**Product:** a treadmill gait rehabilitation robot with a powered leg exoskeleton

**Who needs it and why**
- Rehabilitation hospitals train patients after stroke or spinal injury. Moving the legs by hand takes two therapists and tires them within minutes.
- One therapist should be able to bring in a wheelchair user, set up the session and supervise it.

**Patients**
- Up to 135 kg and 1.60 to 1.85 m tall
- Pelvis 320 to 450 mm wide; thighs up to 600 mm round

**Training**
- Walking speed up to 3.2 km/h
- Hip from 20° extension to 40° flexion; knee from 0 to 70°
- Must move the legs of a patient who gives no help, without resting its own weight on the patient
- Staff must be able to move the legs by hand with the power off
- Relieves up to 600 N of body weight and follows the body's 50 mm rise and fall
- Handholds adjustable in height by at least 120 mm

**Access and safety**
- Wheelchairs up to 700 mm wide; slopes no steeper than 1 in 12
- Raises a seated patient to standing: at least 750 mm of vertical travel
- The therapist can stop all powered motion from beside the patient
- Lowers the patient after a mains failure
- IEC 60601-1 and IEC 80601-2-78

**Site**
- Room 6 m long and 4 m wide with a 3.0 m ceiling, including everything that opens for access
- At most 750 kg
- 230 V, 2,300 W

**Supply**
- 60 machines a year
- The maker is a medical equipment firm with machining, sheet metal, welding, printing and assembly. Its suppliers cast, forge, mould, extrude, form plastics, wind springs, sew and build electronics.

## Design

## What a walking patient demands

The patient weighs 135 × 9.81 = 1,324 N. At 3.2 km/h (0.89 m/s) I assume a 1.2 m stride, so one stride takes 1.35 s.

- **Belt length:** a foot stays down for about 65% of the stride and travels 0.78 m. With a 0.3 m foot that is 1.08 m. The belt shows 1.145 m.
- **Knee speed:** 60° in about 0.4 s peaks near 60 × π/2 / 0.4 = 236°/s.
- **Hip torque:** a passive leg is about 16% of body mass, 21.6 kg. Held straight at 40°, it needs 21.6 × 9.81 × 0.44 × sin 40° = 60 N m. The exoskeleton's own leg adds to this.
- **Rope speed:** the body moves ±25 mm at 1.5 Hz, which peaks at 236 mm/s.

## Getting a wheelchair in decides the layout

The hood and screen occupy the front, so the wheelchair comes up a ramp from behind. The exoskeleton hangs behind the patient and must clear that path.

| Choice | Taken | Alternative | Why it loses |
|---|---|---|---|
| Clearing the path | Gate swinging 150° | Unit sliding rearward | It would stand on the ramp |
| Overhead support | One column at right rear | Portal | Its left leg, beside the patient, would stand in the swing of the left handrail, which must open for the gate |
| Pelvis guidance | Sprung parallelogram | Slide with counterweight | About 48 kg of counterweight doubles the moving mass |
| Joint drive | Ball screw beside the leg | Motor on the joint axis | The same hip motor is 124 mm long before its reducer; the whole covered leg is 103 mm thick |
| Weight relief | Motor-set springs | Hoist alone | It runs at 30 mm/s; 236 is needed |

The left handrail post stands 1.15 m from the gate hinge, inside the exoskeleton's sweep of about 1.4 m. It therefore rides on a swing arm and turns 90° outwards before the gate opens. Each swing locks with a 12 mm plunger in a slotted bush. The slot points at the pivot, so it fixes the angle and tolerates welding error along the radius. At each shut catch a switch sees the plunger's tip. If only the gate were sensed, an unbolted rail could swing away under a patient who leans on it, so training can't start until both bolts are home.

## Carrying the exoskeleton's own weight

Two 500 mm links let the pelvis unit fall 87 mm and rise 287 mm while staying upright. I estimate the suspended mass at 48 kg, which gives 471 N × 0.5 m = 235 N m.

One spring pulls about 2,250 N on a 125 mm tail that leans 30°: 2,250 × 0.108 = 244 N m. As the links rise the spring relaxes, but the tail gains leverage. At the top it gives 1,420 × 0.1245 = 177 N m against 193 needed, 8% low. Two draw screws trim it.

On the gate hinge, this weight, taken at the hip axis, acts 1.09 m out over bearings 0.64 m apart: 471 × 1.09 / 0.64 = 800 N. The gate's own weight adds to it, but a 6004 bearing carries about 5,000 N at rest.

## Hip and knee actuators

All four joints share one actuator layout: brushed motor, 2:1 toothed belt, 5 mm lead ball screw, load cell and rod end.

| | Hip | Knee |
|---|---|---|
| Motor | 200 W, 0.4 N m | 150 W, 0.2 N m |
| Lever | 60 mm | 55 mm |
| Ratio, mid range | 151:1 | 138:1 |
| Rated torque after belt and screw losses, mid range | 48 N m | 23 N m |
| Peak, mid range | 150 N m | 80 N m |
| Motor speed / ratio | 226°/s | 301°/s |

Leverage falls to 123:1 at the hip's ends and 101:1 with the knee fully bent. The hip still peaks at 122 N m there, twice the passive leg's 60.

Peak hip force is 150 / 0.06 = 2,500 N, inside the 3 kN cell. The nut's reaction is 2,500 × 0.005 / 2π = 2.0 N m. An arm on an 8 mm guide shaft takes it, so neither cell nor rod end is twisted. At full reach the shaft sees 75 N × 80.5 mm / 50 mm³ = 120 MPa.

The joints have no brakes, and the screws can be driven backwards, so staff can move the legs. Urethane buffers end each range.

## Fitting different bodies

- The thigh adjusts from 350 to 470 mm and the ankle cuff from 295 to 395 mm below the knee.
- One right- and left-hand screw sets the hip pads 290 to 510 mm apart.
- Five cuff sizes fit the same rods. The flats on the rods stop the cuffs turning. A steel eye in each printed shell takes the clamp force.

## Lifting and relieving on one rope

The rope runs from the drum over a sheave on a load pin, under a moving sheave, then through the boom. The winch is sized for 3,000 N: 3,000 × 0.045 = 135 N m, against 140 rated. The boom, a 127 × 70 × 4.8 mm tube, sees about 42 MPa at the column, where a keeper-pin hole weakens it. Tripled at the hole's edge that is 126 MPa, against S235's yield of 235.

Two springs of about 6 N/mm press on the moving sheave's carriage. With 2:1 reeving, 600 N on the rope needs 99 mm of compression. A servo ball screw moves the springs' upper carriage at up to 250 mm/s; following the body takes 118. It needs 1,200 N and has 1,400. Sleeves stop the springs going solid during a full lift.

A lift from a slack rope starts with the upper carriage at the bottom of its travel. The springs then yield 85 mm before the sleeves close, which costs 170 mm of rope. At 135 kg, winding 850 mm would lift only 680, 70 short. The winch therefore winds 940 mm and lifts 770, less the rope's stretch. The spreader gains this travel at the low end, because when empty it already comes within 20 mm of the boom.

## Treadmill

The 1.5 kW gear motor gives about 64 N m at the roller. Assuming 0.3 friction at 1.2 times body weight, plus a 20% braking push, the belt needs 742 N × 0.044 = 33 N m. The belt slides on a phenolic sheet over 18 mm plywood.

## Making sixty a year

This volume doesn't repay casting dies or injection moulds.

| Pieces | Material | Process and what it asks |
|---|---|---|
| Base, gate, links | S235 | Sawn tube and laser-cut plate, welded; swing hub and link bosses finished after welding |
| Column | S235, 4.8 mm | Two folded halves, welded down the back |
| Hood, skirts | DC01, 1.9 mm | Laser-cut; curved walls rolled |
| Ramp | 5052-H32 | Laser-cut, welded |
| Leg cheeks, actuator heads, hip carriers | 6061-T6 | Milled; cheeks close round the bearings |
| Thigh bars, knee links | 7075-T6 | Milled |
| Joint shafts, pivot pins | C45 | Turned |
| Sheaves, drum | 6061-T6 | Turned |
| Cuff rods | 42CrMo4 | Bent soft, milled, then hardened |
| Leg covers, cuff shells | PA12 | Nylon powder printing; no tooling for many shapes |
| Gate covers, 868 mm tall | ABS | Vacuum formed with 3° draft, then routed |
| Vest, straps | Fabric | Cut and sewn |

Motors, screws, bearings, plungers, load cells, screen and supplies are bought.

## Power and cables

An isolating transformer feeds the belt drive and the 24 V supply. Only 24 V or less reaches the gate, legs and screen. Stop buttons on the pelvis unit and the remote open two contactors in series and disable the belt drive. A battery and a button on the column lower the patient.

Two 12 mm trunk cables follow the lower gate arm, then hang in a loop under the lower link so that the pelvis can rise. Each leg's loom crosses the hip in a loop. The rail switch's lead crosses under the frame to the column.

## Assembly and service

1. Weld the base; fit rollers, board, belts and electrics.
2. Fit decks and ramp, bolt down the column, then fit the hoist unit.
3. Hang the gate and its housing; tension the spring.
4. Close the cheeks round the finished actuators, then slide both legs into the pelvis unit.
5. Fit leg covers, cuffs, rails, the remaining covers, harness, hood and screen. Cables go in as each section is built.

With the screen, hood and tread plate off and the loom over the front axle untied, rollers, board and belt lift out. The column panel opens onto the hoist and electrics.

## Check against the brief

| Target | Verdict |
|---|---|
| One therapist | Not shown: the patient's weight alone takes 1,324 / 12.2 = 109 N to push up the ramp; the whole set-up to be tried by one person |
| 60 a year | The processes chosen suit it; forming tools for the two gate covers, no dies; welding and printing hours to be worked out |
| 135 kg | Winch and boom suffice by calculation; the rest of the load path to be tested |
| 1.60 to 1.85 m | Met: thighs of 392 to 453 mm (24.5% of height) within 350 to 470, which suits up to 1.92 m; hips 848 to 981 mm (53%) above the belt, within 774 to 1,148 |
| Pelvis 320 to 450 mm | Met: 290 to 510 |
| Thigh 600 mm round | Met: largest cuff takes 680 |
| 3.2 km/h | Met: 3.6 at rated motor speed |
| Hip and knee range | Met: 25° extension to 45° flexion; 0 to 80° |
| Passive legs | Hip peak covers the patient's leg, 122 N m against 60; the exoskeleton leg's share and the knee's load to be worked out, motor heating to be tested |
| Own weight off patient | Balance within about 10%; to be tested |
| Legs movable unpowered | Hand force to be tested |
| 600 N relief, 50 mm motion | Capacity met; force ripple to be tested |
| Handholds 120 mm | Met: 150 in 30 mm steps |
| Wheelchair 700 mm, 1 in 12 | Met: 770 between kerbs, 1 in 12.2 |
| 750 mm lift | Met with the weight already on the rope: 940. Not shown from a slack rope at 135 kg: 770, as the springs yield first, and the rope's stretch comes off the 20 mm to spare; work it out, and add winch travel if it takes more |
| Stop, emergency lowering | Provided, to be tested; missed: after a stop nothing cushions the drop of a patient who can't stand |
| IEC standards | To be tested, once the risk management file is written |
| Room and ceiling | Met: 4.37 m long, about 3.4 m wide opened, 2.83 m high |
| 750 kg | Estimated 600 to 680 kg; to be weighed |
| 230 V, 2,300 W | Walking takes about 1.2 kW; missed at peak unless the control limits it, 2 × 7 A × 230 V = 3,220 W; peak limiting to be written and tested |

These limits remain:

- The belt drive and 24 V supply can each draw 7 A behind a 10 A breaker, so control must keep their peaks apart. That function has to be written and proven before release.
- The hip can't hold a heavy straight leg at 40° continuously: 60 N m against 42 rated there. This stays open: the heating torque over a stride must be worked out, and a larger hip motor fitted if it exceeds the rating.
- The pelvis can't shift sideways.
- The belt has only 65 mm to spare at full stride. A 1.3 m stride would use it all, so the longest stride to be trained has to be settled with the buyer.
## Harness catch still to be put right

The model that follows doesn't have this change yet. It holds up the release, because a patient could fall.

- After a stop the legs hang free, so a patient who can't stand drops into the harness until the spring sleeves close. The sleeves need buffers, sized and drop-tested for 135 kg at the least relief allowed, where the drop is longest; they take up some spring travel, but must leave the 99 mm that 600 N needs. Nor may they let the springs yield further than now, which would shorten the lift.

design.py (build123d, millimetres) builds the pieces and their assembly, and ends with product, the parts list, where each made piece names the folder of its shop programs. Part 1 of 6:

FILE: design.py
"""Treadmill gait rehabilitation robot. x runs rearward from the hip axis, y to the patient's right, z up."""
import functools
import math
from collections import defaultdict
from contextlib import contextmanager

from build123d import *


# ---------------------------------------------------------------- sizes
T2, T3, T5, T6, T10, T13, T16, T19, T25 = 1.9, 3.04, 4.76, 6.35, 9.53, 12.7, 15.88, 19.05, 25.4  # stock sheet and plate
WALL, BOND_GAP = 3.175, 0.35  # of stock tube, and the play of a spigot that is bonded into it
LEAD_IN = 0.5
SEAT, PRESS, RIBS = 0.015, 0.03, 0.09  # interference of a bearing's outer ring, of a bushing or pin, and of a ribbed plug
PITCH = {3: 0.5, 4: 0.7, 5: 0.8, 6: 1, 8: 1.25, 10: 1.5, 12: 1.75, 16: 2}
CLEAR = {3: 3.4, 4: 4.5, 5: 5.5, 6: 6.6, 8: 9, 10: 11, 12: 13.5}
PIN_D, BUSH_D, BOSS_D = 20, 23, 31.75  # the parallelogram's pivots share one pin and one bush
FORK = 60.325  # between the cheeks of those pivots
FORK_OUT, PIN_GRIP, END_FLOAT = FORK / 2 + T5, 69.85, 0.5
BOLT_LIFT, BUFFER_D = 14, 22  # stroke of the index plungers; buffers at the ends of a swing

# Base and treadmill
BASE_HALF, BASE_REAR, SKIRT_Z = 385, 1120, 80
FRAME_TOP = 181
DECK_Z = FRAME_TOP + T5
RAIL_W, RAIL_H, RAIL_FRONT, RAIL_OUT = 63.5, 101.6, -930, BASE_HALF - T2
RAIL_IN, RAIL_Y, FRAME_UNDER = RAIL_OUT - RAIL_W, RAIL_OUT - RAIL_W / 2, FRAME_TOP - RAIL_H
RAIL_Z = FRAME_TOP - RAIL_H / 2
CROSS_W, CROSS_H, CROSS_HALF, CROSS_X, FOOT_Y = 38.1, 25.4, 350, (-900, -765, 0, 700, 1080), 280
BAY_Z = FRAME_UNDER + T10
BELT_HALF, BELT_T, BELT_END = 250, 2, 520
ROLLER_D, ROLLER_HALF, ROLLER_X, ROLLER_Z = 88.9, 258, (-660, 620), 129.6
AXLE_HALF, DRAW_BOLT_Y, CAP_BOLTS = 318, 310, 31
BOARD_T, BOARD_ENDS, BOARD_SCREWS, BOARD_SCREW_Y = 18, (-605, 565), (-540, -20, 500), RAIL_IN - 25.4
SLIDER_T, SLIDER_HALF = 1, 270
BOARD_Z = ROLLER_Z + ROLLER_D / 2 - SLIDER_T - BOARD_T
PACKER_W, PACKER_H, PACKER_Y = 15.875, 7.94, SLIDER_HALF + 9  # under the standing strips, over the ledgers
BELT_MOTOR, MOTOR_FACE_Y, MOTOR_BOLTS, MOTOR_TAKE_UP, GUARD_END = (-849, 160), -240, 50, 4, -480
ROLLER_PULLEY_D, GEARBOX_PULLEY_D, DRIVE_BELT_Y = 101.9, 71.3, -277  # HTD 8M, 40 and 28 teeth
DECK_SCREWS, DECK_SCREW_Y, DECK_SEAM = (-440, 0, 440, 1000), 14.5, 0.6  # to each side of the seam over a rail
BEARER_X, BEARER_W, BEARER_H = (705, 900, 1094), 50.8, 25.4
HOOD_FRONT, HOOD_REAR, HOOD_NOTCH, HOOD_Z, HOOD_R, HOOD_TOE = -1040, -490, -700, 290, 50, -625
HOOD_FRONT_R, HOOD_INNER_R = 70, 30
HOOD_SCREWS, HOOD_SCREW_Z = (-890, -600), 100
DECK_FRONT = HOOD_REAR - HOOD_R + 1
INLET_X, INLET_Y, INLET_Z = -1030, (-225, -165), 125
TRANSFORMER_AT, COMPUTER_AT, SERVO_DRIVE_AT = (-825, 175), (-980, -30), (-980, 190)
LIMITER_AT, BREAKER_AT, LIMITER_H, BREAKER_H, MODULE_HALF = (-840, 56), (-825, 294), 56, 70, 52  # the last is half their screw spacing
EARTH_STUDS = [(-935, -195), (-915, 75), (-985, -133)]
RAMP_RUN, RAMP_RIBS, RAMP_KERB, RAMP_SCREW_Y, RAMP_SCREW_Z = 2200, (-190, 0, 190), 50, 295, 110  # 1 in 12

# Column; its own x points away from the patient, from the middle of the panelled face
HANG_X, COLUMN_ANGLE, COLUMN_REACH = 40, 52, 787
COLUMN = Pos(HANG_X, 0) * Rot(0, 0, COLUMN_ANGLE) * Pos(COLUMN_REACH, 0)
COLUMN_HALF, COLUMN_DEPTH, COLUMN_R = 135, 250, 25
COLUMN_Z, COLUMN_TOP = DECK_Z + T16, 2690
COLUMN_BOLTS = [(x, y) for x in (35, 120, 205) for y in (-105, 0, 105) if (x, y) != (120, 0)]
CABLE_WELL, CABLE_WELL_D, COLUMN_EARTH = (120, 0), 64, (110, 58)
OUTRIGGER_HALF, OUTRIGGER_END, OUTRIGGER_Y, OUTRIGGER_H = 188, 290, 62, 82.55
PANEL_SCREWS = [(y, z) for y in (-122, 122) for z in (240, 700, 1160, 1800, 2220, COLUMN_TOP - 50)]
COLUMN_HANDLE = (100, 1380)  # y, z on the panel
LOWERING_BUTTON, RESET_BUTTON = (45, 1000), (45, 900)
BOOM_H = 127
BOOM_Z = COLUMN_TOP + T13 + BOOM_H / 2
SHEAVE_R, ROPE_D, HOIST_RANGE = 45, 5, (-400, 540)  # to the rope's centre
KEEPER_R, KEEPERS = 54.5, {"head": (10, 65), "tip": (115, 170), "moving": (-30, -150), "measuring": (25, 125)}  # pins that keep the rope in each sheave
UNIT_X = COLUMN_DEPTH - T5 - T10  # face of the plate that carries hoist, unloading unit and electrics
UNIT_HALF, UNIT_ENDS = 100, (300, 2100)
UNIT_SCREWS = [(y, z) for y in (-80, 80) for z in (320, 1210, 2080)]
GUIDE_X, GUIDE_Y, SHELF_Z = 70, 75, (1232.7, 1830, 1920)
CARRIAGE_T, CARRIAGE_Z, UNLOAD_SPRING, UNLOAD_TRAVEL, SPRING_TRAVEL = 24, 1425, 230, 51, 85
YOKE_DROP, FIXED_SHEAVE_Z, DRUM_Z = BOOM_H / 2, 1740, 1120
DRUM_X = GUIDE_X + 2 * SHEAVE_R
WINCH_BOLTS, NUT_BOLTS, SUPPORT_BOLTS, SERVO_BOLTS = 42, 19, 22, 35  # radii
SUPPLY_AT, CONTACTORS_AT, RELAY_AT, DISTRIBUTOR_AT = (35, 490), ((65, 700), (65, 830)), (-5, 740), (-65, 620)  # y, z
CHOPPER_AT, BATTERY_AT = (-65, 390), (-40, 940)
SPREADER_Z, SPREADER_D, SPREADER_DROOP, STRAP_Y = 2120, 25.4, 7, 190  # 145 mm over the head of a patient of 1.92 m
VEST_X, VEST_HALF, VEST_Z, VEST_R = (-140, 139), 160, (1130, 1370), 45
VEST_BUCKLE_Z, LEG_STRAP_Y, LEG_STRAP_DROP = (1235, 1330), 45, 170
SIDE_BUCKLE_AT = (50, 1175)

# Handrails and screen
POST_X, POST_Y, POST_D, POST_TOP, COLLAR_H = 690, 450, 88.9, 681, 43
INNER_D, HEAD_D, HEAD_Z, HEAD_H, HEAD_SOCKET = 50.8, 69.85, 1105, 108, 98
BEAM_TOP, BEAM_W, BEAM_ROOT, BEAM_TIP, BEAM_DEPTH = 1205, 50.8, -27.5, -424, (93, 68)
GRIP_D, GRIP_GUIDE_D, GRIP_REACH, GRIP_RISE, GRIP_LEAN, GRIP_CLAMP_X = 31.75, 38.1, 945, 238, 21, -325
GRIP_DROP, GRIP_STEP, BEAM_RIB_X = T2 + GRIP_GUIDE_D / 2, 30, -150
SWING_ARM, SWING_GAP, SWING_LOCK, SWING_STOP, SWING_OPEN, WING_Y = 350, 3, 160, 60, 90, -645
SPINDLE_D, SWING_BUSH_D, SWING_HUB_D, SWING_HUB, GLIDE_Y = 40, 44, 63.5, 100, 42
RAIL_RISE, RAIL_STEP, POST_KEY, KEYWAY_DEPTH = 150, 30, (12, 8, (-61, 19)), 3  # the key's width, height and ends from its screw
SWING_AT = (POST_X + SWING_ARM, -POST_Y)
FOOT_H, FOOT_FLOOR, FOOT_SPIGOT, POST_BOLTS, SCREEN_BOLTS = 24, 54, 80, 19, 38.5
SCREEN_POST, SCREEN_POST_D, SCREEN_ARM_Z = (-972, -303), 63.5, 1366
SCREEN_Y, SCREEN_Z, SCREEN_SIZE, VESA, SIDE_PORT_Z = -20, 1627, (470, 335, 30), 100, 30
SCREEN_CABLE, REMOTE_AT, TRUNK_D, SIGNAL_D = (-985, -238), (385, 1162), 12, 5

# Gate and parallelogram; the gate's profiles are measured from the lower link's rear pivot
HINGE, HINGE_Z, GATE_POST_U, ARM_Z = (COLUMN_DEPTH, -203), (620, 1230), 72, (700, 1150)  # beside the column's rear corner
HINGE_GAP, GATE_LOCK_R, GATE_OPEN, LOCK_ARM_ANGLE, LOCK_ARM_W = 3, 140, 150, -95, 50
GATE_PIVOT, UPPER_PIVOT, LINK, LIFT_RANGE = (985, 917), (35, 363), 500, (-10, 35)
LINK_W, LINK_H, LINK_WALL, LINK_CRANK, LINK_OVER = 38.1, 50.8, 2, 69, 28
TAIL, TAIL_LEAN, SPRING_PIN_D, SPRING_PIN_HOLE = 125, 30, 15.875, 16.2  # the leaning tail gains leverage as the spring relaxes
ANCHOR_W, ANCHOR_TAKE_UP, CHEEK_FOOT, DRAW_SCREW_Z = -315, 120, -345, 45
GATE_HALF, GATE_WALL, GATE_SEAM, DIMPLE = 70, 3.2, 0.6, 6
GATE_OUTLINE = [(-15, -375, 16), (215, -375, 30), (215, 350, 8), (260, 350, 18), (260, 493, 16), (-15, 493, 16), (-15, 52, 8), (-108, 34, 16), (-108, -20, 16), (-15, -85, 12)]
GATE_ROUNDS = [9, 30, 9, 40, 9, 9, 9, 9, 9, 9]  # how far the rounded edge runs in from each side
GATE_SCREWS = [(41, 440), (163, 440), (-32, -3), (163, -3), (41, -325), (163, -325)]
HANDLE_AT, HANDLE_SPAN, FLANGE_BOLT, PULL_STRAP_X = (105, 260), 120, 53, -190
RIVET_HEAD = 1.5
ORTHOSIS_LOCK = (62, 62)  # on the upper link's tail

# Pelvis unit; profiles are measured from the hip axis, rearward and up
HIP_Z, LEG_Y, WIDTH_RANGE = 1037, 235, (-25, 85)
PELVIS_FRONT, PELVIS_BACK, PELVIS_HALF, PELVIS_ENDS, SIDE_OUT = 328, 395, 170, (-100, 176), 76
ROD_X, ROD_W, WIDTH_SCREW = 360, {1: (150, 10), -1: (110, -30)}, (346, -80)
SIDE_SCREWS, TOP_SCREW_X, UPRIGHT_SCREWS = (-60, 60, 130), 382, (-45, 60, 160)
CARRIER_HALF, CARRIER_BOLTS = 15, [(302, -30), (302, 30)]
UPRIGHT_DEPTH, UPRIGHT_ENDS = 152.4, (-62, 198)
UPRIGHT_X = PELVIS_BACK + T10
UPPER_LUG_SCREWS, LOWER_LUG_SCREWS = [(440, 183), (530, 183)], [(450, -45), (520, -45)]
SOCKET_W, BOARD_AT, BOARD_SIZE = (160, 112), (106, 40), (100, 200)
BOARD_HOLES = [(x, y) for x in (-44, 44) for y in (-94, 36, 94)]
PLUG_PEGS = [(-8, 22), (8, 22), (-19.8, 35.8), (-19.8, 48.2)]  # of the two Mega-Fit headers
BOARD_COVER, BOARD_COVER_SCREW = (126, 256, 62), 116
BACK_POST_X, BACK_POST_TOP, BACK_ROD_W, BACK_PAD_X, BACK_PAD = 383, 519, 435, 232, (85, 255, 45)
BACK_ROD, BACK_TRAVEL, BACK_GROOVE = 200, (-60, 40), (6.4, 3)
PELVIS_STRAP_AT, PELVIS_STRAP = (372, -85), (25, 380)
STOP_BOX_AT, PAD_EDGE, FERRITES = (356, -112), 10, [(728, 120), (692, 80)]

# Legs; profiles are measured from their joint, rearward and up, and z runs to the patient's left
THIGH, THIGH_RANGE, SHANK_TRAVEL = 360, (350, 470), (-10, 90)
HIP_RANGE, KNEE_RANGE = (-25, 45), (0, 80)
POSE = {1: (19, 20), -1: (10, 38)}  # hip and knee flexion of the left (1) and the right (-1) leg
BAR, CHANNEL, HUB_R, HUB_HALF = 25.2, 25.4, 20, 15
CHEEK_IN, CHEEK_OUT, CHEEK_R, GUIDE_HALF, GUIDE_ENDS = 27, 35, 47, 25, (52, 272)
HIP_LEVER, HIP_TRUNNION, FORK_DEPTH, FORK_SLOT = 60, (236, 10), 20, 12.2
KNEE_LEVER, KNEE_LEVER_LEAN, KNEE_TRUNNION = 55, 55, (-48, 228)
STOP_R, HIP_STOPS, KNEE_STOPS = 38, (-33.5, -166.5), (-85.5, 62)
SENSOR_SCREWS = [(-25, 0), (25, 0)]
THIGH_BOLTS, HIP_TIE = [(u, w) for u in (-18.5, 18.5) for w in (64, 260)], (66, -30)
THIGH_LOCK_W, THIGH_STOP_W, THIGH_ROD_W, THIGH_LEVER_U = 228, 254, 135, 10
ROD_BOSS_OUT = 42  # the cuff's rod runs in a boss on the cheek, outside the knee actuator's sweep
COVER_HALF, COVER_WALL, COVER_ROUND, DISC_D, DISC_H, THIGH_TOP = 48, 2.5, 20, 112, 7, 280
HIP_OUTLINE = [(-64, -64, 62), (26, -64, 50), (46, -46, 6), (108, -48, 10), (162, -97, 30), (325, -88, 28), (325, 68, 34), (120, 88, 200), (-64, 80, 70)]
THIGH_OUTLINE = [(-72, -64, 74), (62, -64, 60), (62, 30, 56), (33, 72, 30), (35, THIGH_TOP, 22), (-45, THIGH_TOP, 200), (-128, 290, 48), (-140, 150, 260)]
HIP_COVER_SCREWS, THIGH_COVER_SCREWS = [(85, 22), (270, -22)], [(-36, 82), (-36, 198)]
SHANK_U, SHANK_TUBE, SHANK_ENDS, SHANK_SCREWS = 35, 31.75, (-278, -68), (-76, -92)
LIFTER_W, CALF_W, LOCK_W, ANKLE_W, COLLAR_T = -112, -160, -268, -305, 20
CUFF_ROD_D, CUFF_ROD_Z, CUFF_Z, LINER, SHELL, CUFF_BOSS = 12.7, 27, 130, 5, 5, 17
ROD_FLAT, ROD_SEAT, FLAT_START, FLAT_STOP = 5.35, 4, 40, 6  # from a rod's axis, its corner and its tip
CUFFS = {"thigh": (68, 70), "calf": (58, 60), "ankle": (44, 50)}  # inner radius, height
CUFF_OFFSETS = {"thigh": 45, "calf": 48, "ankle": 20}  # to the rear
SPARE_CUFFS = {"large": (80, 70), "outsize": (95, 70)}  # for thighs of up to 560 and 680 mm round; every cuff fits every rod
SPARES_AT, SPARES_PITCH = (-900, 520), 250
CUFF_EYE, CUFF_EYE_ENDS = (15.875, 19.05), (-9.5, 17)  # the clamp's bar, and its ends from the rod's axis
LIFTER_U, LIFTER_SPAN, LIFTER_STRAP, LIFTER_SPRING, SLING_HALF, SLING_DEPTH = -135, 226, 178, 98, 45, 90
LIFTER_BUCKLE, LIFTER_TAIL, PLY_GAP = 80, 120, 0.8  # they give 50 mm shorter and 35 mm longer

# Leg actuator; z runs along the screw from the trunnions, and the rod points down
MOTOR_OFFSET, HEAD_HALF, HEAD_T, MOTOR_FACE, BELT_TAKE_UP = 48.6, 26.8, 12, 4, 1
RETAINER_SCREWS, LEG_MOTOR_BOLTS = [(x, y) for x in (-10.5, 10.5) for y in (-19, 19)], 15.5
SCREW_LEAD, SCREW_PULLEY_D, MOTOR_PULLEY_D, PULLEY_Z, SET_SCREW_Z = 5, 38.2, 19.1, 22, 18.5  # HTD 3M, 40 and 20 teeth
EYE_SHANK, CELL_H, PUSH_TUBE, ACTUATOR_LENGTH = 33, 16, 101, (196, 267.5)
BALL_NUT_D, BALL_NUT_H, SPANNER_HOLE = 32, 30, 2  # the last is the depth of the nut's spanner hole
NUT_GUIDE_D, NUT_GUIDE, NUT_GUIDE_R, NUT_GUIDE_ANGLE = 8, 110, 26.5, 135  # the shaft beside the screw that takes the nut's torque
TORQUE_ARM_T, TORQUE_ARM_BOSS = 10, 23.5

# ---------------------------------------------------------------- features
X, Y, Z = Vector(1, 0, 0), Vector(0, 1, 0), Vector(0, 0, 1)
CUT = Mode.SUBTRACT
STEEL, SHEET, SHAFT, STAINLESS = "mild steel S235", "steel DC01", "steel C45", "stainless steel 304"
ALU, ALU_SHEET = "aluminium 6061-T6", "aluminium 5052-H32"
WHITE, CREAM, DARK, BLACK = "#e9e9e2 paint", "#e6dcc3 paint", "#3a3c3e paint", "#161718 paint"
PADDING = "#161718 rubber"
PIECES, FEATURES, _building = {}, defaultdict(lambda: defaultdict(list)), []


def piece(**entry):
    """Lists a piece under its function's name, and keeps its features for the programs."""
    def listed(make):
        name = make.__name__[5:].replace("_", " ").capitalize()
        PIECES[name] = entry if "bought" in entry else {"folder": make.__name__[5:], **entry}

        @functools.cache
        @functools.wraps(make)
        def build():
            _building.append(FEATURES[name])
            shape = make()
            features = _building.pop()
            taps = [{"male": False, "d": h["d"], "pitch": h["pitch"], "from": h["at"], "to": h["at"] + h["along"] * h["depth"]} for h in features["holes"] if h["kind"] == "tap"]
            if "bought" in entry and taps + features["threads"]:
                entry["threads"] = taps + features["threads"]
            return shape
        build.title = name
        return build
    return listed


def made(material, finish, **more):
    return piece(material=material, finish=finish, **more)


def bought(what, finish=None, grams=None, **more):
    return piece(bought=what, **({"finish": finish, "grams": grams} if finish else {}), **more)


def note(feature, **sizes):
    if _building:
        _building[-1][feature].append(sizes)


def polar(r, angle, about=(0, 0)):
    return about[0] + r * math.cos(math.radians(angle)), about[1] + r * math.sin(math.radians(angle))


def circle_of(r, count, start=0, about=(0, 0)):
    return [polar(r, start + 360 * k / count, about) for k in range(count)]


def turned_by(points, angle):
    return [(*tuple(Vector(*p[:2]).rotate(Axis.Z, angle))[:2], *p[2:]) for p in points]


def rect(x0, x1, y0, y1, r=0):
    return [(x0, y0, r), (x1, y0, r), (x1, y1, r), (x0, y1, r)]


def oblong(d, travel, at=(0, 0)):
    """A slot in which a round part moves so far each way along x."""
    return rect(at[0] - travel - d / 2, at[0] + travel + d / 2, at[1] - d / 2, at[1] + d / 2, d / 2)


def spot(frame, *point):
    return (frame * Pos(*point)).position


def heading(frame, way):
    return spot(frame, *way) - frame.position


def on_column(x, y):
    return tuple(spot(COLUMN, x, y))[:2]


def outline(corners):
    """A face from corners (x, y) or (x, y, radius)."""
    points, runs = [Vector(*c[:2]) for c in corners], []
    for k, (corner, p) in enumerate(zip(corners, points)):
        a, b = (points[k - 1] - p).normalized(), (points[(k + 1) % len(points)] - p).normalized()
        r, half = corner[2] if len(corner) > 2 else 0, math.radians(a.get_angle(b)) / 2
        runs.append([p + a * (r / math.tan(half)), p + (a + b).normalized() * (r / math.sin(half) - r), p + b * (r / math.tan(half))] if r else [p])
    edges = []
    for run, following in zip(runs, runs[1:] + runs[:1]):
        edges += [Edge.make_three_point_arc(*run)] if len(run) > 1 else []
        edges += [Edge.make_line(run[-1], following[0])] if (run[-1] - following[0]).length > 1e-6 else []
    return Face(Wire(edges))


def inset(corners, by):
    """Anticlockwise rounded corners, with each side moved in by its own amount."""
    points, moved = [Vector(*c[:2]) for c in corners], []
    for k, p in enumerate(points):
        a, b = (p - points[k - 1]).normalized(), (points[(k + 1) % len(points)] - p).normalized()
        turn = a.cross(b).Z
        q = p + (b * by[k - 1] - a * by[k]) / turn
        moved.append((q.X, q.Y, corners[k][2] - math.copysign(min(by[k - 1], by[k]), turn)))
    return moved


def slab(corners, z0, z1, mode=Mode.ADD, plane=Plane.XY):
    """Extrudes an outline between two heights over a plane."""
    face = corners if isinstance(corners, Face) else outline(corners)
    extrude(face.moved(plane.offset(min(z0, z1)).location), abs(z1 - z0), dir=plane.z_dir, mode=mode)


def disc(d, z0, z1, at=(0, 0), mode=Mode.ADD, plane=Plane.XY):
    slab(Face(Wire.make_circle(d / 2)).moved(Pos(*at)), z0, z1, mode, plane)


def spin(profile, mode=Mode.ADD, at=(0, 0)):
    """Revolves corners (radius, z) about an upright axis."""
    revolve(outline(profile).moved(Pos(*at) * Plane.XZ.location), Axis((*at, 0), Z), mode=mode)


def arc_slot(r, width, a0, a1, about=(0, 0)):
    ends = [polar(width / 2, a + way * 90, polar(r, a, about)) for a, way in ((a0, -1), (a1, 1))]
    outer, inner = ([polar(r + side * width / 2, a, about) for a in (a0, (a0 + a1) / 2, a1)] for side in (1, -1))
    return Face(Wire([Edge.make_three_point_arc(*arc) for arc in (outer, (outer[2], ends[1], inner[2]), inner[::-1], (inner[0], ends[0], outer[0]))]))


def stepped(z0, steps, bore=(), edge=LEAD_IN):
    """A turned body from z0 up. Steps and bore are (diameter, to z); each outer corner gets a lead-in."""
    def side(rows, out):
        points, z = [], z0
        for k, (d, to) in enumerate(rows):
            low, high = (edge if not 0 <= n < len(rows) or out * (d - rows[n][0]) > 3 * edge else 0 for n in (k - 1, k + 1))
            points += [(d / 2 - out * low, z)] * bool(low) + [(d / 2, z + low), (d / 2, to - high)] + [(d / 2 - out * high, to)] * bool(high)
            z = to
        return points
    outside, inside = side(steps, 1), side(bore, -1)
    spin(outside + (inside[::-1] or [(0, steps[-1][1]), (0, z0)]))
    note("turned", outside=outside, inside=inside)


def sawn(section, x0, x1, start=(0, 0), end=(0, 0)):
    """A length of stock along x; start and end are the mitre and bevel of its cuts."""
    wall, over = section.get("wall"), 150 * any((*start, *end))
    for shrink, mode in ((0, Mode.ADD), (wall, CUT))[:1 + bool(wall)]:
        if "d" in section:
            disc(section["d"] - 2 * shrink, x0 - over, x1 + over, mode=mode, plane=Plane.YZ)
        else:
            w, h = section["w"] / 2 - shrink, section["h"] / 2 - shrink
            slab(rect(-w, w, -h, h, section["r"] - shrink), x0 - over, x1 + over, mode, Plane.YZ)
    for x, angles, keep in ((x0, start, Keep.TOP), (x1, end, Keep.BOTTOM))[:2 * bool(over)]:
        split(bisect_by=Plane((x, 0, 0), z_dir=(1, *(-math.tan(math.radians(a)) for a in angles))), keep=keep)
    note("sawn", section=section, x0=x0, x1=x1, start=start, end=end)


def box_tube(w, h, wall, r=None):
    return {"type": "box", "w": w, "h": h, "wall": wall, "r": r or 1.5 * wall}


def round_tube(d, wall=WALL):
    return {"type": "tube", "d": d, "wall": wall}


def flat_bar(w, h, r=0):
    return {"type": "rect", "w": w, "h": h, "r": r}


def course(corners):
    """Start, heading and moves of a line through rounded corners. A move is a length, or (radius, degrees to the left)."""
    points = [Vector(*c[:2]) for c in corners]
    legs = [b - a for a, b in zip(points, points[1:])]
    moves, used = [], 0
    for a, b, corner in zip(legs, legs[1:], corners[1:]):
        turn = math.atan2(a.cross(b).Z, a.dot(b))
        back = corner[2] * math.tan(abs(turn) / 2)
        moves, used = moves + [a.length - used - back, (corner[2], math.degrees(turn))], back
    return corners[0][:2], math.degrees(math.atan2(legs[0].Y, legs[0].X)), moves + [legs[-1].length - used]


def trace(start, angle, moves, left=0):
    """The edges of a course, or of the line that runs beside it."""
    edges, p = [], polar(left, angle + 90, start)
    for move in moves:
        if isinstance(move, tuple):
            way = math.copysign(1, move[1])
            r = move[0] - way * left
            centre = polar(r, angle + way * 90, p)
            middle, q = (polar(r, angle - way * 90 + move[1] * part, centre) for part in (0.5, 1))
            edges.append(Edge.make_three_point_arc(p, middle, q))
            angle += move[1]
        else:
            q = polar(move, angle, p)
            edges.append(Edge.make_line(p, q))
        p = q
    return edges


def folded(line, t, z0, z1, plane=Plane.XY):
    """Sheet or webbing of one thickness along a course."""
    a, b = trace(*line, t / 2), trace(*line, -t / 2)
    slab(Face(Wire([*a, Edge.make_line(a[-1] @ 1, b[-1] @ 1), *b[::-1], Edge.make_line(b[0] @ 0, a[0] @ 0)])), z0, z1, plane=plane)
    note("folded", line=line, t=t, plane=plane)


def bent(line, d, wall=0):
    """Rod or tube along a course."""
    path = Wire(trace(*line))
    mouth = Plane(path @ 0, z_dir=path % 0)
    sweep(Face(Wire.make_circle(d / 2, mouth), [Wire.make_circle(d / 2 - wall, mouth)] if wall else []), path)
    note("bent", line=line, d=d, wall=wall)


def belt_loop(d0, d1, span, t, z0, z1):
    """An endless belt on a wheel at the origin and another along x."""
    lean = math.degrees(math.acos((d0 - d1) / 2 / span))
    for grow, mode in ((t, Mode.ADD), (0, CUT)):
        a = [polar(d0 / 2 + grow, angle) for angle in (lean, 180, -lean)]
        b = [polar(d1 / 2 + grow, angle, (span, 0)) for angle in (-lean, 0, lean)]
        slab(Face(Wire([Edge.make_three_point_arc(*a), Edge.make_line(a[2], b[0]), Edge.make_three_point_arc(*b), Edge.make_line(b[2], a[0])])), z0, z1, mode)


def pillow(corners, depth, rise, runs, side, wall=0, draft=0):
    """Half a cover, or with wall the room in it: an outline that rounds over into a flat face, by rise in height and by runs from each side."""
    def section(z, angle):
        lean = z * math.tan(math.radians(draft))
        by = [wall + lean + (run - wall) * (1 - math.cos(math.radians(angle))) for run in runs]
        return outline(inset(corners, by)).outer_wire().moved(Pos(0, 0, side * z))
    crown = [section(depth - rise + (rise - wall) * math.sin(math.radians(a)) / math.sin(math.radians(84)), a) for a in range(0, 85, 14)]
    return Solid.make_loft([section(-10 if wall else 0, 0), crown[0]], True).fuse(Solid.make_loft(crown))


def holes(part, kind, d, spots, z, depth, along, through, **more):
    """Holes from spots (x, y at height z, or x, y, z). A blind thread has its tap drill three pitches deeper; a fit has a lead-in."""
    if _building and not _building[-1]["blank"]:
        note("blank", shape=part.part)
    r, tools = d / 2, []
    mouth = LEAD_IN if kind == "fit" else more.get("head", d) / 2 - r
    profile = [(r + mouth, 0)] * bool(mouth) + [(r, mouth), (r, depth)]
    if kind == "tap" and not through:
        profile += [(r - more["pitch"] / 2, depth), (r - more["pitch"] / 2, depth + 3 * more["pitch"])]
    tool = Solid.revolve(outline([(0, 0), *profile, (0, profile[-1][1])]).moved(Plane.XZ.location), 360, Axis.Z)
    for p in spots:
        at = Vector(*p) if z is None else Vector(*p[:2], z)
        tools.append(tool.moved(Plane(at, z_dir=along).location))
        note("holes", kind=kind, d=d, at=at, along=along, depth=depth, through=through, **more)
    add(tools, mode=CUT)


def drill(part, d, spots, z=None, depth=None, along=-Z, through=True):
    holes(part, "drill", d, spots, z, depth or z, along, through)


def countersink(part, m, spots, z):
    holes(part, "sunk", CLEAR[m], spots, z, z, -Z, True, head=HEAD_SIZES[SUNK][m][0])


def fit_hole(part, d, spots, z=None, depth=None, along=-Z, through=True):
    """Reamed or bored to size."""
    holes(part, "fit", d, spots, z, depth or z, along, through)


def tap(part, m, spots, z=None, depth=None, along=-Z, through=True, pitch=None):
    holes(part, "tap", m, spots, z, depth or z, along, through, pitch=pitch or PITCH[m])


def thread(d, z0, z1, pitch=None):
    note("threads", male=True, d=d, pitch=pitch or PITCH[d], **{"from": [0, 0, z0], "to": [0, 0, z1]})


def ticks(plane, places):
    """An engraved length scale, with every fifth tick long."""
    width, deep = 0.8, 0.3
    for k, y in enumerate(places):
        x0, x1 = 5 if k % 5 == 0 else 8, 11.5
        slab(rect(x0 - width / 2, x1 + width / 2, y - width / 2, y + width / 2, width / 2), -deep, 0, CUT, plane)
        note("ticks", ends=[plane.from_local_coords((x, y, -deep)) for x in (x0, x1)], up=plane.z_dir)


# ---------------------------------------------------------------- standard parts
CAP, BUTTON, SET, SUNK = "ISO4762", "ISO7380", "ISO4026", "ISO10642"
HEAD_SIZES = {CAP: {3: (5.5, 3, 2.5), 4: (7, 4, 3), 5: (8.5, 5, 4), 6: (10, 6, 5), 8: (13, 8, 6), 10: (16, 10, 8), 12: (18, 12, 10)},
              BUTTON: {4: (7.6, 2.2, 2.5), 5: (9.5, 2.75, 3), 6: (10.5, 3.3, 4), 8: (14, 4.4, 5)}, SUNK: {5: (11.2, 0, 3)}}  # diameter, height, key


@functools.cache
def make_screw(kind, m, length):
    d, h, key = HEAD_SIZES[kind][m] if kind != SET else (m, 0, m / 2)
    head = {CAP: [(d / 2, 0), (d / 2, h), (0, h)], BUTTON: [(d / 2, 0), (d / 2, 0.2 * h), (0.38 * d, 0.7 * h), (0.23 * d, h), (0, h)], SET: [(0, 0)], SUNK: [(d / 2, 0), (0, 0)]}[kind]
    with BuildPart() as p:
        spin([(0, -length), (m / 2, -length), (m / 2, (m - d) / 2 * (kind == SUNK)), *head])
        slab(circle_of(key / math.sqrt(3), 6), h - 0.55 * (h or m), h, CUT)
    return p.part


@functools.cache
def make_dowel(d, length):
    with BuildPart() as p:
        stepped(0, [(d, length)])
    return p.part


def ring(bore, d, width, edge=0):
    with BuildPart() as p:
        stepped(0, [(d, width)], [(bore, width)], edge)
    return p.part


def hex_nut(m, across, height):
    with BuildPart() as p:
        slab(circle_of(across / math.sqrt(3), 6), 0, height)
        disc(m, 0, height, mode=CUT)
    return p.part


# A ball bearing is two plain rings; the gap between them is not its play
@bought("BEARING 6004")
def make_joint_bearing_inner():
    return ring(20, 27, 12)


@bought("BEARING 6004")
def make_joint_bearing_outer():
    return ring(27.1, 42, 12)


@bought("BEARING 6204")
def make_wheel_bearing_inner():
    return ring(20, 28.6, 14)


@bought("BEARING 6204")
def make_wheel_bearing_outer():
    return ring(28.7, 47, 14)


SHAFT_GROOVE, BORE_GROOVE = (19, 1.3), (49.5, 1.85)  # diameter and width, to DIN 471 for a 20 mm shaft and DIN 472 for a 47 mm bore


def circlip(groove, t, band, lug, eye, opening):
    """As it sits in its groove. Band and lug are widths, negative in a bore; the band does not taper"""
    with BuildPart() as p:
        slab(arc_slot((groove + band) / 2, abs(band), opening, 360 - opening), 0, t)
        for side in (-1, 1):
            at = polar((groove + 1.1 * lug) / 2, side * opening)
            disc(0.9 * abs(lug), 0, t, at)
            disc(eye, 0, t, at, CUT)
    return p.part


@bought("circlip for shafts DIN 471 20 x 1.2", "blackened steel", 1.5, material="spring steel", flexible=True)
def make_axle_circlip():
    return circlip(SHAFT_GROOVE[0], 1.2, 2.6, 4, 2, 14)


@bought("circlip for bores DIN 472 47 x 1.75", "blackened steel", 7, material="spring steel", flexible=True)
def make_sheave_circlip():
    return circlip(BORE_GROOVE[0], 1.75, -4.4, -6.4, 2.5, 24)


@bought("ISO7040 M12")
def make_pivot_nut():
    with BuildPart() as p:
        add(hex_nut(12, 18, 10.8))
        spin([(6, 10.8), (8.45, 10.8), (8.45, 14.4, 1.5), (6, 14.4)])
    return p.part


PIVOT_WASHER = 2.5


@bought("ISO7089 M12")
def make_pivot_washer():
    return ring(13, 24, PIVOT_WASHER)


@bought("ISO4035 M16x1.5")
def make_plunger_nut():
    return hex_nut(16, 24, 8)


@bought("ISO4035 M10x0.75")
def make_screw_lock_nut():
    return hex_nut(10, 16, 5)


@bought("wrapped PTFE-lined bronze bush 20 x 23 x 12", "bronze", 9, material="phosphor bronze")
def make_bush():
    return ring(PIN_D + 0.03, BUSH_D, 12, 0.3)


BUSH_FLANGE = 1.5


@bought("flanged wrapped PTFE-lined bronze bush 20 x 23 x 16.5, flange 30", "bronze", 15, material="phosphor bronze")
def make_flanged_bush():
    with BuildPart() as p:
        stepped(-15, [(BUSH_D, 0), (30, BUSH_FLANGE)], [(PIN_D + 0.03, BUSH_FLANGE)], 0.3)
    return p.part


@bought("wrapped PTFE-lined bronze bush 8 x 10 x 8", "bronze", 2, material="phosphor bronze")
def make_trunnion_bush():
    return ring(8.04, 10, 8, 0.2)


INDEX_BOLT = "spring index plunger M16x1.5 with rest position, 8 mm pin"


@bought(INDEX_BOLT, "stainless steel", 55)
def make_index_plunger_body():
    with BuildPart() as p:
        slab(circle_of(11, 6), 0, 8)
        stepped(-16, [(16, 0), (15, 24)])
        disc(8.06, -16, 24, mode=CUT)
        thread(16, 0, -16, 1.5)
    return p.part


@bought(INDEX_BOLT, "black plastic", 35, material=SHAFT)
def make_index_plunger_pin():
    with BuildPart() as p:
        spin([(0, -30), (3, -30), (4, -29), (4, 24), (8, 24), (8, 33), (15, 37, 2), (15, 46, 4), (0, 46)])
    return p.part


LOCK_BOLT = "spring index plunger M20x1.5 with rest position, hardened 12 mm pin"


@bought(LOCK_BOLT, "stainless steel", 95)
def make_lock_plunger_body():
    with BuildPart() as p:
        slab(circle_of(13.85, 6), 0, 10)
        stepped(-25, [(20, 0), (19, 26)])
        disc(12.04, -25, 26, mode=CUT)
        thread(20, 0, -25, 1.5)
    return p.part


@bought(LOCK_BOLT, "black plastic", 75, material=SHAFT)
def make_lock_plunger_pin():
    with BuildPart() as p:
        spin([(0, -39), (4.5, -39), (6, -37), (6, 26), (9, 26), (9, 36), (16.5, 40, 2), (16.5, 50, 4), (0, 50)])
    return p.part


def draw_bolt(m, length, threaded):
    with BuildPart() as p:
        add(make_screw(CAP, m, length))
        thread(m, threaded - length, -length)
    return p.part


def clamp_lever(m, stud, arm):
    """The stud's tip is at the origin."""
    with BuildPart() as p:
        stepped(0, [(m, stud), (2 * m, stud + 6), (2.5 * m, stud + 22)])
        slab([(0, stud + 9), (arm - 12, stud + 19), (arm, stud + 18, 3), (arm, stud + 29, 4), (0, stud + 20)], -0.7 * m, 0.7 * m, plane=Plane.XZ)
        thread(m, stud, 0)
    return p.part


@bought("adjustable clamp lever M6 x 20", "black plastic", 30)
def make_clamp_lever():
    return clamp_lever(6, 20, 45)


@bought("adjustable clamp lever M6 x 25", "black plastic", 31)
def make_length_lever():
    return clamp_lever(6, 25, 45)


@bought("adjustable clamp lever M8 x 70", "black plastic", 80)
def make_grip_lever():
    return clamp_lever(8, 70, 92)


# ---------------------------------------------------------------- base frame
RIGHT_EDGE = [(DECK_FRONT, BASE_HALF), (102, BASE_HALF, 60), (*on_column(OUTRIGGER_END, OUTRIGGER_HALF), 50), (*on_column(OUTRIGGER_END, -OUTRIGGER_HALF), 50), (1056, BASE_HALF, 40), (BASE_REAR, BASE_HALF)]
LEFT_EDGE = [(DECK_FRONT, -BASE_HALF), (480, -BASE_HALF, 60), (650, WING_Y, 50), (BASE_REAR, WING_Y)]
SWING_HOLES = [polar(SWING_LOCK, a, SWING_AT) for a in (180, 180 + SWING_OPEN)]
SWING_STOP_AT = polar(SWING_STOP, 45, SWING_AT)


def base_rail(side):
    with BuildPart() as p:
        sawn(box_tube(RAIL_W, RAIL_H, T5), RAIL_FRONT, BASE_REAR)
        tap(p, 5, [(x, y) for x in DECK_SCREWS for y in (-DECK_SCREW_Y, DECK_SCREW_Y)], RAIL_H / 2, T5)
        tap(p, 5, [(x, side * RAIL_W / 2, HOOD_SCREW_Z - RAIL_Z) for x in HOOD_SCREWS], depth=T5, along=Y * -side)
    return p.part


@made(STEEL, DARK)
def make_left_base_rail():
    return base_rail(-1)


@made(STEEL, DARK)
def make_right_base_rail():
    return base_rail(1)


@made(STEEL, DARK)
def make_cross_bar():
    with BuildPart() as p:
        sawn(flat_bar(CROSS_W, CROSS_H), -CROSS_HALF, CROSS_HALF)
        tap(p, 16, [(-FOOT_Y, 0), (FOOT_Y, 0)], CROSS_H / 2, CROSS_H)
    return p.part


@made(STEEL, DARK)
def make_outrigger_bar():
    with BuildPart() as p:
        sawn(flat_bar(CROSS_W, CROSS_H), -COLUMN_HALF - 25, COLUMN_HALF + 25)
        tap(p, 16, [(-COLUMN_HALF, 0), (COLUMN_HALF, 0)], CROSS_H / 2, CROSS_H)
    return p.part


def outrigger_beam(y):
    """Runs under the column, mitred to the right rail."""
    start = (RAIL_OUT - on_column(0, y)[1]) / math.sin(math.radians(COLUMN_ANGLE))
    with BuildPart() as p:
        sawn(box_tube(50.8, OUTRIGGER_H, T5), start, OUTRIGGER_END - 20, start=(COLUMN_ANGLE - 90, 0))
    return p.part


@made(STEEL, DARK)
def make_long_outrigger_beam():
    return outrigger_beam(OUTRIGGER_Y)


@made(STEEL, DARK)
def make_short_outrigger_beam():
    return outrigger_beam(-OUTRIGGER_Y)


@made(STEEL, DARK)
def make_outrigger_plate():
    far = [(*on_column(OUTRIGGER_END - 12, side * (OUTRIGGER_HALF - 12)), 40) for side in (-1, 1)]
    with BuildPart() as p:
        slab([(170, RAIL_OUT), (960, RAIL_OUT), (960, 500, 40), *far, (170, 445, 20)], 0, T19)
        slab([(775, 420, 15), (925, 420, 15), (925, 490, 15), (845, 635, 15), (775, 560, 15)], 0, T19, CUT)
        disc(CABLE_WELL_D, 0, T19, on_column(*CABLE_WELL), CUT)
        tap(p, 12, [on_column(*at) for at in COLUMN_BOLTS], T19)
        tap(p, 8, circle_of(POST_BOLTS, 4, 45, (POST_X, POST_Y)), T19)
    return p.part


@made(STEEL, DARK)
def make_wing_plate():
    with BuildPart() as p:
        slab([(620, -RAIL_OUT), (620, -530, 20), (990, WING_Y + 6, 20), (BASE_REAR, WING_Y + 6, 5), (BASE_REAR, -RAIL_OUT)], 0, T19)
        disc(SWING_HUB_D + 0.2, 0, T19, SWING_AT, CUT)
        fit_hole(p, 16 - PRESS, [SWING_STOP_AT], T19)
        fit_hole(p, 22 - PRESS, SWING_HOLES, T19)
        tap(p, 5, circle_of(SWITCH_SCREW, 2, 0, SWING_HOLES[0]), T19)
    return p.part


@made(STEEL, DARK)
def make_ledger():
    with BuildPart() as p:
        sawn(flat_bar(50.8, 12.7), BOARD_ENDS[0] + 25, BOARD_ENDS[1] - 25)
        tap(p, 6, [(x, 0) for x in BOARD_SCREWS], 6.35, 12.7)
    return p.part


@made(STEEL, DARK)
def make_deck_bearer():
    with BuildPart() as p:
        sawn(box_tube(BEARER_W, BEARER_H, WALL), -RAIL_IN, RAIL_IN)
    return p.part


CRADLE_WALL = 42  # from the axle to the face under a front draw bolt's head


@made(STEEL, DARK)
def make_axle_cradle():
    """The axle's end slides on its floor, drawn by a bolt through the end wall."""
    with BuildPart() as p:
        slab([(-30, -26, 3), (CRADLE_WALL, -26, 3), (CRADLE_WALL, 16, 3), (26, 16), (26, -PIN_D / 2, 3), (-30, -PIN_D / 2)], -T19 / 2, T19 / 2)
        drill(p, CLEAR[8], [(CRADLE_WALL, 0, 0)], depth=16, along=-X)
    return p.part


@made(STEEL, DARK)
def make_bay_floor():
    ear = RAIL_FRONT - 2
    with BuildPart() as p:
        slab([(INLET_X, -342, 30), (ear, -342), (ear, -RAIL_IN), (-727, -RAIL_IN), (-727, RAIL_IN), (INLET_X, RAIL_IN, 10)], 0, T10)
        tap(p, 8, [TRANSFORMER_AT], T10)
        tap(p, 5, EARTH_STUDS, T10)
        tap(p, 4, [(x, y + side * half) for (x, y), half in ((COMPUTER_AT, 82), (SERVO_DRIVE_AT, 102)) for side in (-1, 1)], T10)
        tap(p, 4, [(x + side * MODULE_HALF, y) for x, y in (LIMITER_AT, BREAKER_AT) for side in (-1, 1)], T10)
    return p.part


@made(STEEL, DARK)
def make_motor_bracket():
    """The motor slides in the slots to tension the toothed belt."""
    with BuildPart() as p:
        slab([(-70, BAY_Z - BELT_MOTOR[1]), (70, BAY_Z - BELT_MOTOR[1]), (55, 55, 12), (-55, 55, 12)], 0, T10)
        slab(oblong(60.3, MOTOR_TAKE_UP), 0, T10, CUT)
        for at in circle_of(MOTOR_BOLTS, 4, 45):
            slab(oblong(CLEAR[8], MOTOR_TAKE_UP, at), 0, T10, CUT)
    return p.part


@made(SHEET, DARK)
def make_belt_guard():
    """A tray under the front roller's pulley."""
    outer, inner, floor = -RAIL_IN - 12, -BELT_HALF - 4, FRAME_UNDER - CROSS_H + 4
    with BuildPart() as p:
        folded(course([(outer, FRAME_UNDER), (outer, floor, 1.5 * T2), (inner, floor, 1.5 * T2), (inner, FRAME_UNDER)]), T2, CROSS_X[1] + CROSS_W / 2, GUARD_END, Plane.YZ)
    return p.part


@made(STEEL, DARK)
def make_inlet_bracket():
    with BuildPart() as p:
        slab(rect(INLET_Y[0] - 32, INLET_Y[1] + 32, BAY_Z - INLET_Z, 40), 0, T3)
        for y in INLET_Y:
            slab(rect(y - 16.2, y + 16.2, -26.2, 26.2, 1), 0, T3, CUT)
        tap(p, 3, [(y + side * 21, 0) for y in INLET_Y for side in (-1, 1)], T3)
    return p.part


@made(STEEL, DARK)
def make_pedestal():
    with BuildPart() as p:
        sawn(box_tube(63.5, 63.5, T5), 0, HOOD_Z - T2 - T13 - BAY_Z)
    return p.part


@made(STEEL, DARK)
def make_pedestal_cap():
    with BuildPart() as p:
        slab(rect(-40, 40, -40, 40, 10), 0, T13)
        tap(p, 6, circle_of(SCREEN_BOLTS, 4, 45), T13)
    return p.part


@made(STEEL, DARK)
def make_rear_plate():
    with BuildPart() as p:
        slab(rect(WING_Y, BASE_HALF, FRAME_UNDER, FRAME_TOP, 2), 0, T6)
        tap(p, 6, [(side * RAMP_SCREW_Y, RAMP_SCREW_Z) for side in (-1, 1)], T6)
        drill(p, CLEAR[8], [(side * DRAW_BOLT_Y, ROLLER_Z) for side in (-1, 1)], T6)
    return p.part


@bought("levelling foot M16, 60 mm rubber pad", "black rubber", 260, material=STEEL)
def make_levelling_foot():
    with BuildPart() as p:
        spin([(0, 0), (30, 0), (30, 10), (12, 20), (8, 20), (8, 78), (0, 78)])
        slab(circle_of(11, 6), 20, 30)
        thread(16, 30, 78)
    return p.part


# ---------------------------------------------------------------- treadmill
CAP_FLANGE, CAP_DEPTH = 4, 22
ROLLER_END = ROLLER_HALF + CAP_FLANGE
AXLE_CLIP = ROLLER_END + END_FLOAT / 2  # a circlip outside each bearing takes the belt's side pull
AXLE_GROOVES = [(SHAFT_GROOVE[0], side * AXLE_CLIP, side * (AXLE_CLIP + SHAFT_GROOVE[1])) for side in (-1, 1)]


@made(STEEL, "zinc steel")
def make_roller_tube():
    with BuildPart() as p:
        sawn(round_tube(ROLLER_D, T5), -ROLLER_HALF, ROLLER_HALF)
    return p.part


@made(STEEL, "zinc steel")
def make_roller_cap():
    with BuildPart() as p:
        stepped(-CAP_DEPTH, [(ROLLER_D - 2 * T5 - 0.2, -CAP_FLANGE), (88, 0)], [(41, -14), (47 - SEAT, 0)])
        tap(p, 6, circle_of(CAP_BOLTS, 4), 0, CAP_DEPTH)
    return p.part


@made(SHAFT, "blackened steel")
def make_roller_axle():
    shoulder = ROLLER_END - 14
    with BuildPart() as p:
        stepped(-AXLE_HALF, [(PIN_D - 0.01, -shoulder), (25.4, shoulder), (PIN_D - 0.01, AXLE_HALF)])
        for d, *ends in AXLE_GROOVES:
            spin(rect(d / 2, PIN_D, *ends), CUT)
        tap(p, 8, [(PIN_D / 2, 0, side * DRAW_BOLT_Y) for side in (-1, 1)], depth=PIN_D, along=-X)
    return p.part


@made("plywood", "#26221e paint")
def make_running_board():
    with BuildPart() as p:
        slab(rect(*BOARD_ENDS, 3 - RAIL_IN, RAIL_IN - 3, 10), 0, BOARD_T)
        drill(p, 7, [(x, side * BOARD_SCREW_Y) for x in BOARD_SCREWS for side in (-1, 1)], BOARD_T)
    return p.part


@bought("waxed phenolic treadmill slider sheet 1170 x 540 x 1", "#26221e plastic", 880, material="bakelite")
def make_slider_sheet():
    with BuildPart() as p:
        slab(rect(*BOARD_ENDS, -SLIDER_HALF, SLIDER_HALF), 0, SLIDER_T)
    return p.part


@made(ALU, "aluminium")
def make_tread_packer():
    """Carries a standing strip's inner edge. It is bedded in epoxy on the board, and the tread plate presses it level."""
    with BuildPart() as p:
        sawn(flat_bar(PACKER_W, PACKER_H), DECK_FRONT, BOARD_ENDS[1] - 25)
    return p.part


@bought("long socket head draw bolt M8 x 520, class 8.8", "zinc steel", 210)
def make_tracking_bolt():
    """Tensions and tracks the running belt from outside the rear plate."""
    return draw_bolt(8, 520, 60)


@bought("endless PVC and polyester running belt 500 x 2840 x 2", "#1d2633 rubber", 3400, material="rubber")
def make_running_belt():
    with BuildPart() as p:
        belt_loop(ROLLER_D, ROLLER_D, ROLLER_X[1] - ROLLER_X[0], BELT_T, -BELT_HALF, BELT_HALF)
    return p.part


DRIVE_SPAN = Vector(BELT_MOTOR[0] - ROLLER_X[0], BELT_MOTOR[1] - ROLLER_Z)

@bought("toothed belt HTD 8M, 656 long, 25 wide", "black rubber", 95, material="rubber")
def make_drive_belt():
    with BuildPart() as p:
        belt_loop(ROLLER_PULLEY_D, GEARBOX_PULLEY_D, DRIVE_SPAN.length, 3, -12.5, 12.5)
    return p.part


@bought("toothed pulley HTD 8M, 40 teeth, flange mounted", "aluminium", 480)
def make_roller_pulley():
    with BuildPart() as p:
        stepped(0, [(106, 2), (ROLLER_PULLEY_D, 28), (106, 30)], [(41, 10), (80, 30)], 0)
        drill(p, CLEAR[6], circle_of(CAP_BOLTS, 4), 10)
    return p.part


def keyed(d, width, height, z0, z1, mode=Mode.ADD):
    """A shaft end with its DIN 6885 key, or the bore for it."""
    disc(d, z0, z1, mode=mode)
    slab(rect(0, d / 2 + height, -width / 2, width / 2), z0, z1, mode)


@bought("toothed pulley HTD 8M, 28 teeth, bore 22 with keyway", "steel", 760)
def make_gearbox_pulley():
    with BuildPart() as p:
        stepped(-11, [(44, 0), (76, 2), (GEARBOX_PULLEY_D, 28), (76, 30)], edge=0)
        keyed(22, 6, 2.8, -11, 30, CUT)
        tap(p, 6, [(0, 22, -5.5)], depth=12, along=-Y)
    return p.part


BELT_GEARMOTOR = "AC servo gear motor 230 V 1.5 kW 3000 rpm with encoder and 10:1 planetary gearbox"


@bought(BELT_GEARMOTOR, "black paint", 11160)
def make_belt_motor():
    with BuildPart() as p:
        slab(rect(-46, 46, -46, 46, 8), -90, 0)
        slab(rect(-55, 55, -55, 55, 14), -240, -90)
        disc(84, -270, -240)
        disc(60, 0, 5)
        disc(22.1, -30, 5, mode=CUT)
        tap(p, 8, circle_of(MOTOR_BOLTS, 4, 45), 0, 16, through=False)
    return p.part


@bought(BELT_GEARMOTOR, "steel", 240)
def make_belt_motor_shaft():
    with BuildPart() as p:
        disc(22, -30, 12)
        keyed(22, 6, 2.5, 12, 50)
    return p.part


# ---------------------------------------------------------------- decks, hood and ramp
def deck_screws(side, out):
    return [(x, side * (RAIL_Y + out * DECK_SCREW_Y)) for x in DECK_SCREWS]


def side_deck(p, edge, side):
    seam = side * (RAIL_Y + DECK_SEAM / 2)
    slab(edge + [(BASE_REAR, seam), (DECK_FRONT, seam)], 0, T5)
    countersink(p, 5, deck_screws(side, 1), T5)


@made(STEEL, WHITE)
def make_right_deck():
    with BuildPart() as p:
        side_deck(p, RIGHT_EDGE, 1)
        drill(p, CABLE_WELL_D, [on_column(*CABLE_WELL)], T5)
        drill(p, 14, [on_column(*at) for at in COLUMN_BOLTS], T5)
        drill(p, 10, circle_of(POST_BOLTS, 4, 45, (POST_X, POST_Y)), T5)
    return p.part


@made(STEEL, WHITE)
def make_left_deck():
    with BuildPart() as p:
        side_deck(p, LEFT_EDGE, -1)
        drill(p, SPINDLE_D + 2, [SWING_AT], T5)
        drill(p, 18, [SWING_STOP_AT], T5)
        drill(p, 24, SWING_HOLES, T5)
    return p.part


@made(STEEL, WHITE)
def make_tread_plate():
    """Frames the belt and covers the rear roller. With it and the hood off, rollers, board and belt lift out."""
    seam = RAIL_Y - DECK_SEAM / 2
    half = [(BASE_REAR, seam, 0), (DECK_FRONT, seam, 0), (DECK_FRONT, BELT_HALF, 0), (BELT_END - 70, BELT_HALF, 60), (BELT_END, BELT_HALF - 42, 30)]
    with BuildPart() as p:
        slab(half + [(x, -y, r) for x, y, r in half[::-1]], 0, T5)
        countersink(p, 5, deck_screws(-1, -1) + deck_screws(1, -1), T5)
    return p.part


def skirt(edge, side):
    """Hangs flush under a deck's outer edge."""
    start, angle, moves = course(edge)
    moves = [(m[0] + side * math.copysign(T2 / 2, m[1]), m[1]) if isinstance(m, tuple) else m for m in moves]
    with BuildPart() as p:
        folded(((start[0], start[1] - side * T2 / 2), angle, moves), T2, SKIRT_Z - FRAME_TOP, 0)
    return p.part


@made(SHEET, WHITE)
def make_right_skirt():
    return skirt(RIGHT_EDGE, 1)


@made(SHEET, WHITE)
def make_left_skirt():
    return skirt(LEFT_EDGE, -1)


@made(SHEET, WHITE)
def make_hood_top():
    half = [(HOOD_FRONT, BASE_HALF, HOOD_FRONT_R), (HOOD_REAR, BASE_HALF, HOOD_R), (HOOD_REAR, BELT_HALF, HOOD_INNER_R), (HOOD_NOTCH, BELT_HALF, 2)]
    with BuildPart() as p:
        slab(half + [(x, -y, r) for x, y, r in half[::-1]], 0, T2)
        drill(p, 8, circle_of(SCREEN_BOLTS, 4, 45, SCREEN_POST), T2)
        drill(p, 30, [SCREEN_CABLE], T2)
    return p.part


def hood_wall(side):
    mid = T2 / 2
    outer, inner = side * (BASE_HALF - mid), side * (BELT_HALF + mid)
    line = [(HOOD_FRONT + mid, 0), (HOOD_FRONT + mid, outer, HOOD_FRONT_R - mid), (HOOD_REAR - mid, outer, HOOD_R - mid), (HOOD_REAR - mid, inner, HOOD_INNER_R - mid), (HOOD_NOTCH - 5, inner)]
    with BuildPart() as p:
        folded(course(line), T2, SKIRT_Z, HOOD_Z - T2)
        slab(rect(DECK_FRONT - 1, 0, -400, 400), 0, DECK_Z + 0.5, CUT)  # steps up over the deck
        slab(rect(HOOD_NOTCH - 10, 0, -300, 300), 0, DECK_Z + 0.5, CUT)
        if side < 0:
            slab(rect(INLET_Y[0] - 30, INLET_Y[1] + 30, 0, INLET_Z + 34, 5), HOOD_FRONT - 1, INLET_X, CUT, Plane.YZ)  # for the mains inlets
        drill(p, 6.5, [(x, side * BASE_HALF, HOOD_SCREW_Z) for x in HOOD_SCREWS], depth=T2, along=Y * -side)
    return p.part


@made(SHEET, WHITE)
def make_left_hood_wall():
    return hood_wall(-1)


@made(SHEET, WHITE)
def make_right_hood_wall():
    return hood_wall(1)


HOOD_SLOPE = Vector(HOOD_TOE - HOOD_NOTCH, HOOD_Z - T2 - DECK_Z)


@made(SHEET, WHITE)
def make_hood_slope():
    with BuildPart() as p:
        slab(rect(0, round(HOOD_SLOPE.length), -BELT_HALF, BELT_HALF), -T2, 0)
    return p.part


RAMP_SLOPE, RAMP_LENGTH = FRAME_TOP / RAMP_RUN, int(math.hypot(RAMP_RUN, FRAME_TOP))
RAMP_ANGLE = math.degrees(math.atan(RAMP_SLOPE))


@made(ALU_SHEET, BLACK)
def make_ramp_tread():
    with BuildPart() as p:
        slab(rect(-RAMP_LENGTH, 0, -BASE_HALF, BASE_HALF, 3), 0, T5)
    return p.part


@bought("self-adhesive anti-slip grit sheet R13, 2150 x 720", "#1c1d1e rubber", 1100, material="PVC")
def make_grit_sheet():
    with BuildPart() as p:
        slab(rect(-1075, 1075, -360, 360, 20), 0, 0.8)
    return p.part


@made(ALU_SHEET, BLACK)
def make_ramp_rib():
    toe = 60
    with BuildPart() as p:
        slab([(T5 - RAMP_RUN, 0), (-toe, 0), (-toe, toe * RAMP_SLOPE), (T5 - RAMP_RUN, (RAMP_RUN - T5) * RAMP_SLOPE)], -T3 / 2, T3 / 2)
    return p.part


@made(ALU_SHEET, BLACK)
def make_ramp_side():
    """Carries the tread's edge and stands over it as a kerb. A key reaches the tracking bolt through its window."""
    head = 1 - RAMP_RUN
    with BuildPart() as p:
        slab([(head, 0, 3), (0, 0, 3), (0, T5 + RAMP_KERB, 30), (head, DECK_Z + RAMP_KERB, 30)], -T5 / 2, T5 / 2)
        slab(rect(head + 15, head + 215, 35, 150, 15), -T5, T5, CUT)
    return p.part


@made(ALU_SHEET, BLACK)
def make_ramp_head():
    with BuildPart() as p:
        slab(rect(-BASE_HALF, BASE_HALF, SKIRT_Z, 170, 5), 0, T5)
        drill(p, 20, [(side * DRAW_BOLT_Y, ROLLER_Z) for side in (-1, 1)], T5)
        drill(p, 7, [(side * RAMP_SCREW_Y, RAMP_SCREW_Z) for side in (-1, 1)], T5)
    return p.part


# ---------------------------------------------------------------- electric units
def cased_unit(width, length, height):
    """A case on a foot plate with a screw lug at each end."""
    with BuildPart() as p:
        slab(rect(-width / 2, width / 2, -length / 2, length / 2, 3), 0, height)
        slab(rect(-width / 2, width / 2, -length / 2 - 13, length / 2 + 13, 3), 0, 2)
        drill(p, 5, [(0, side * (length / 2 + 7)) for side in (-1, 1)], 2)
    return p.part


@bought("fanless medical control computer 230 V 60 W with CAN, HDMI and USB", "dark grey paint", 1200)
def make_computer():
    return cased_unit(90, 150, 50)


@bought("AC servo drive 230 V 1.5 kW with CAN and safe torque off", "grey plastic", 1700)
def make_servo_drive():
    return cased_unit(90, 190, 65)


@bought("medical power supply 230 V to 24 V 1500 W", "aluminium", 2600)
def make_power_supply():
    return cased_unit(125, 250, 64)


@bought("DC contactor 80 A with mirror contact, 24 V coil and suppressor diode", "grey plastic", 450)
def make_contactor():
    return cased_unit(55, 70, 75)


@bought("two-channel safety relay 24 V with monitored reset and feedback loop", "yellow plastic", 210)
def make_safety_relay():
    return cased_unit(24, 98, 105)
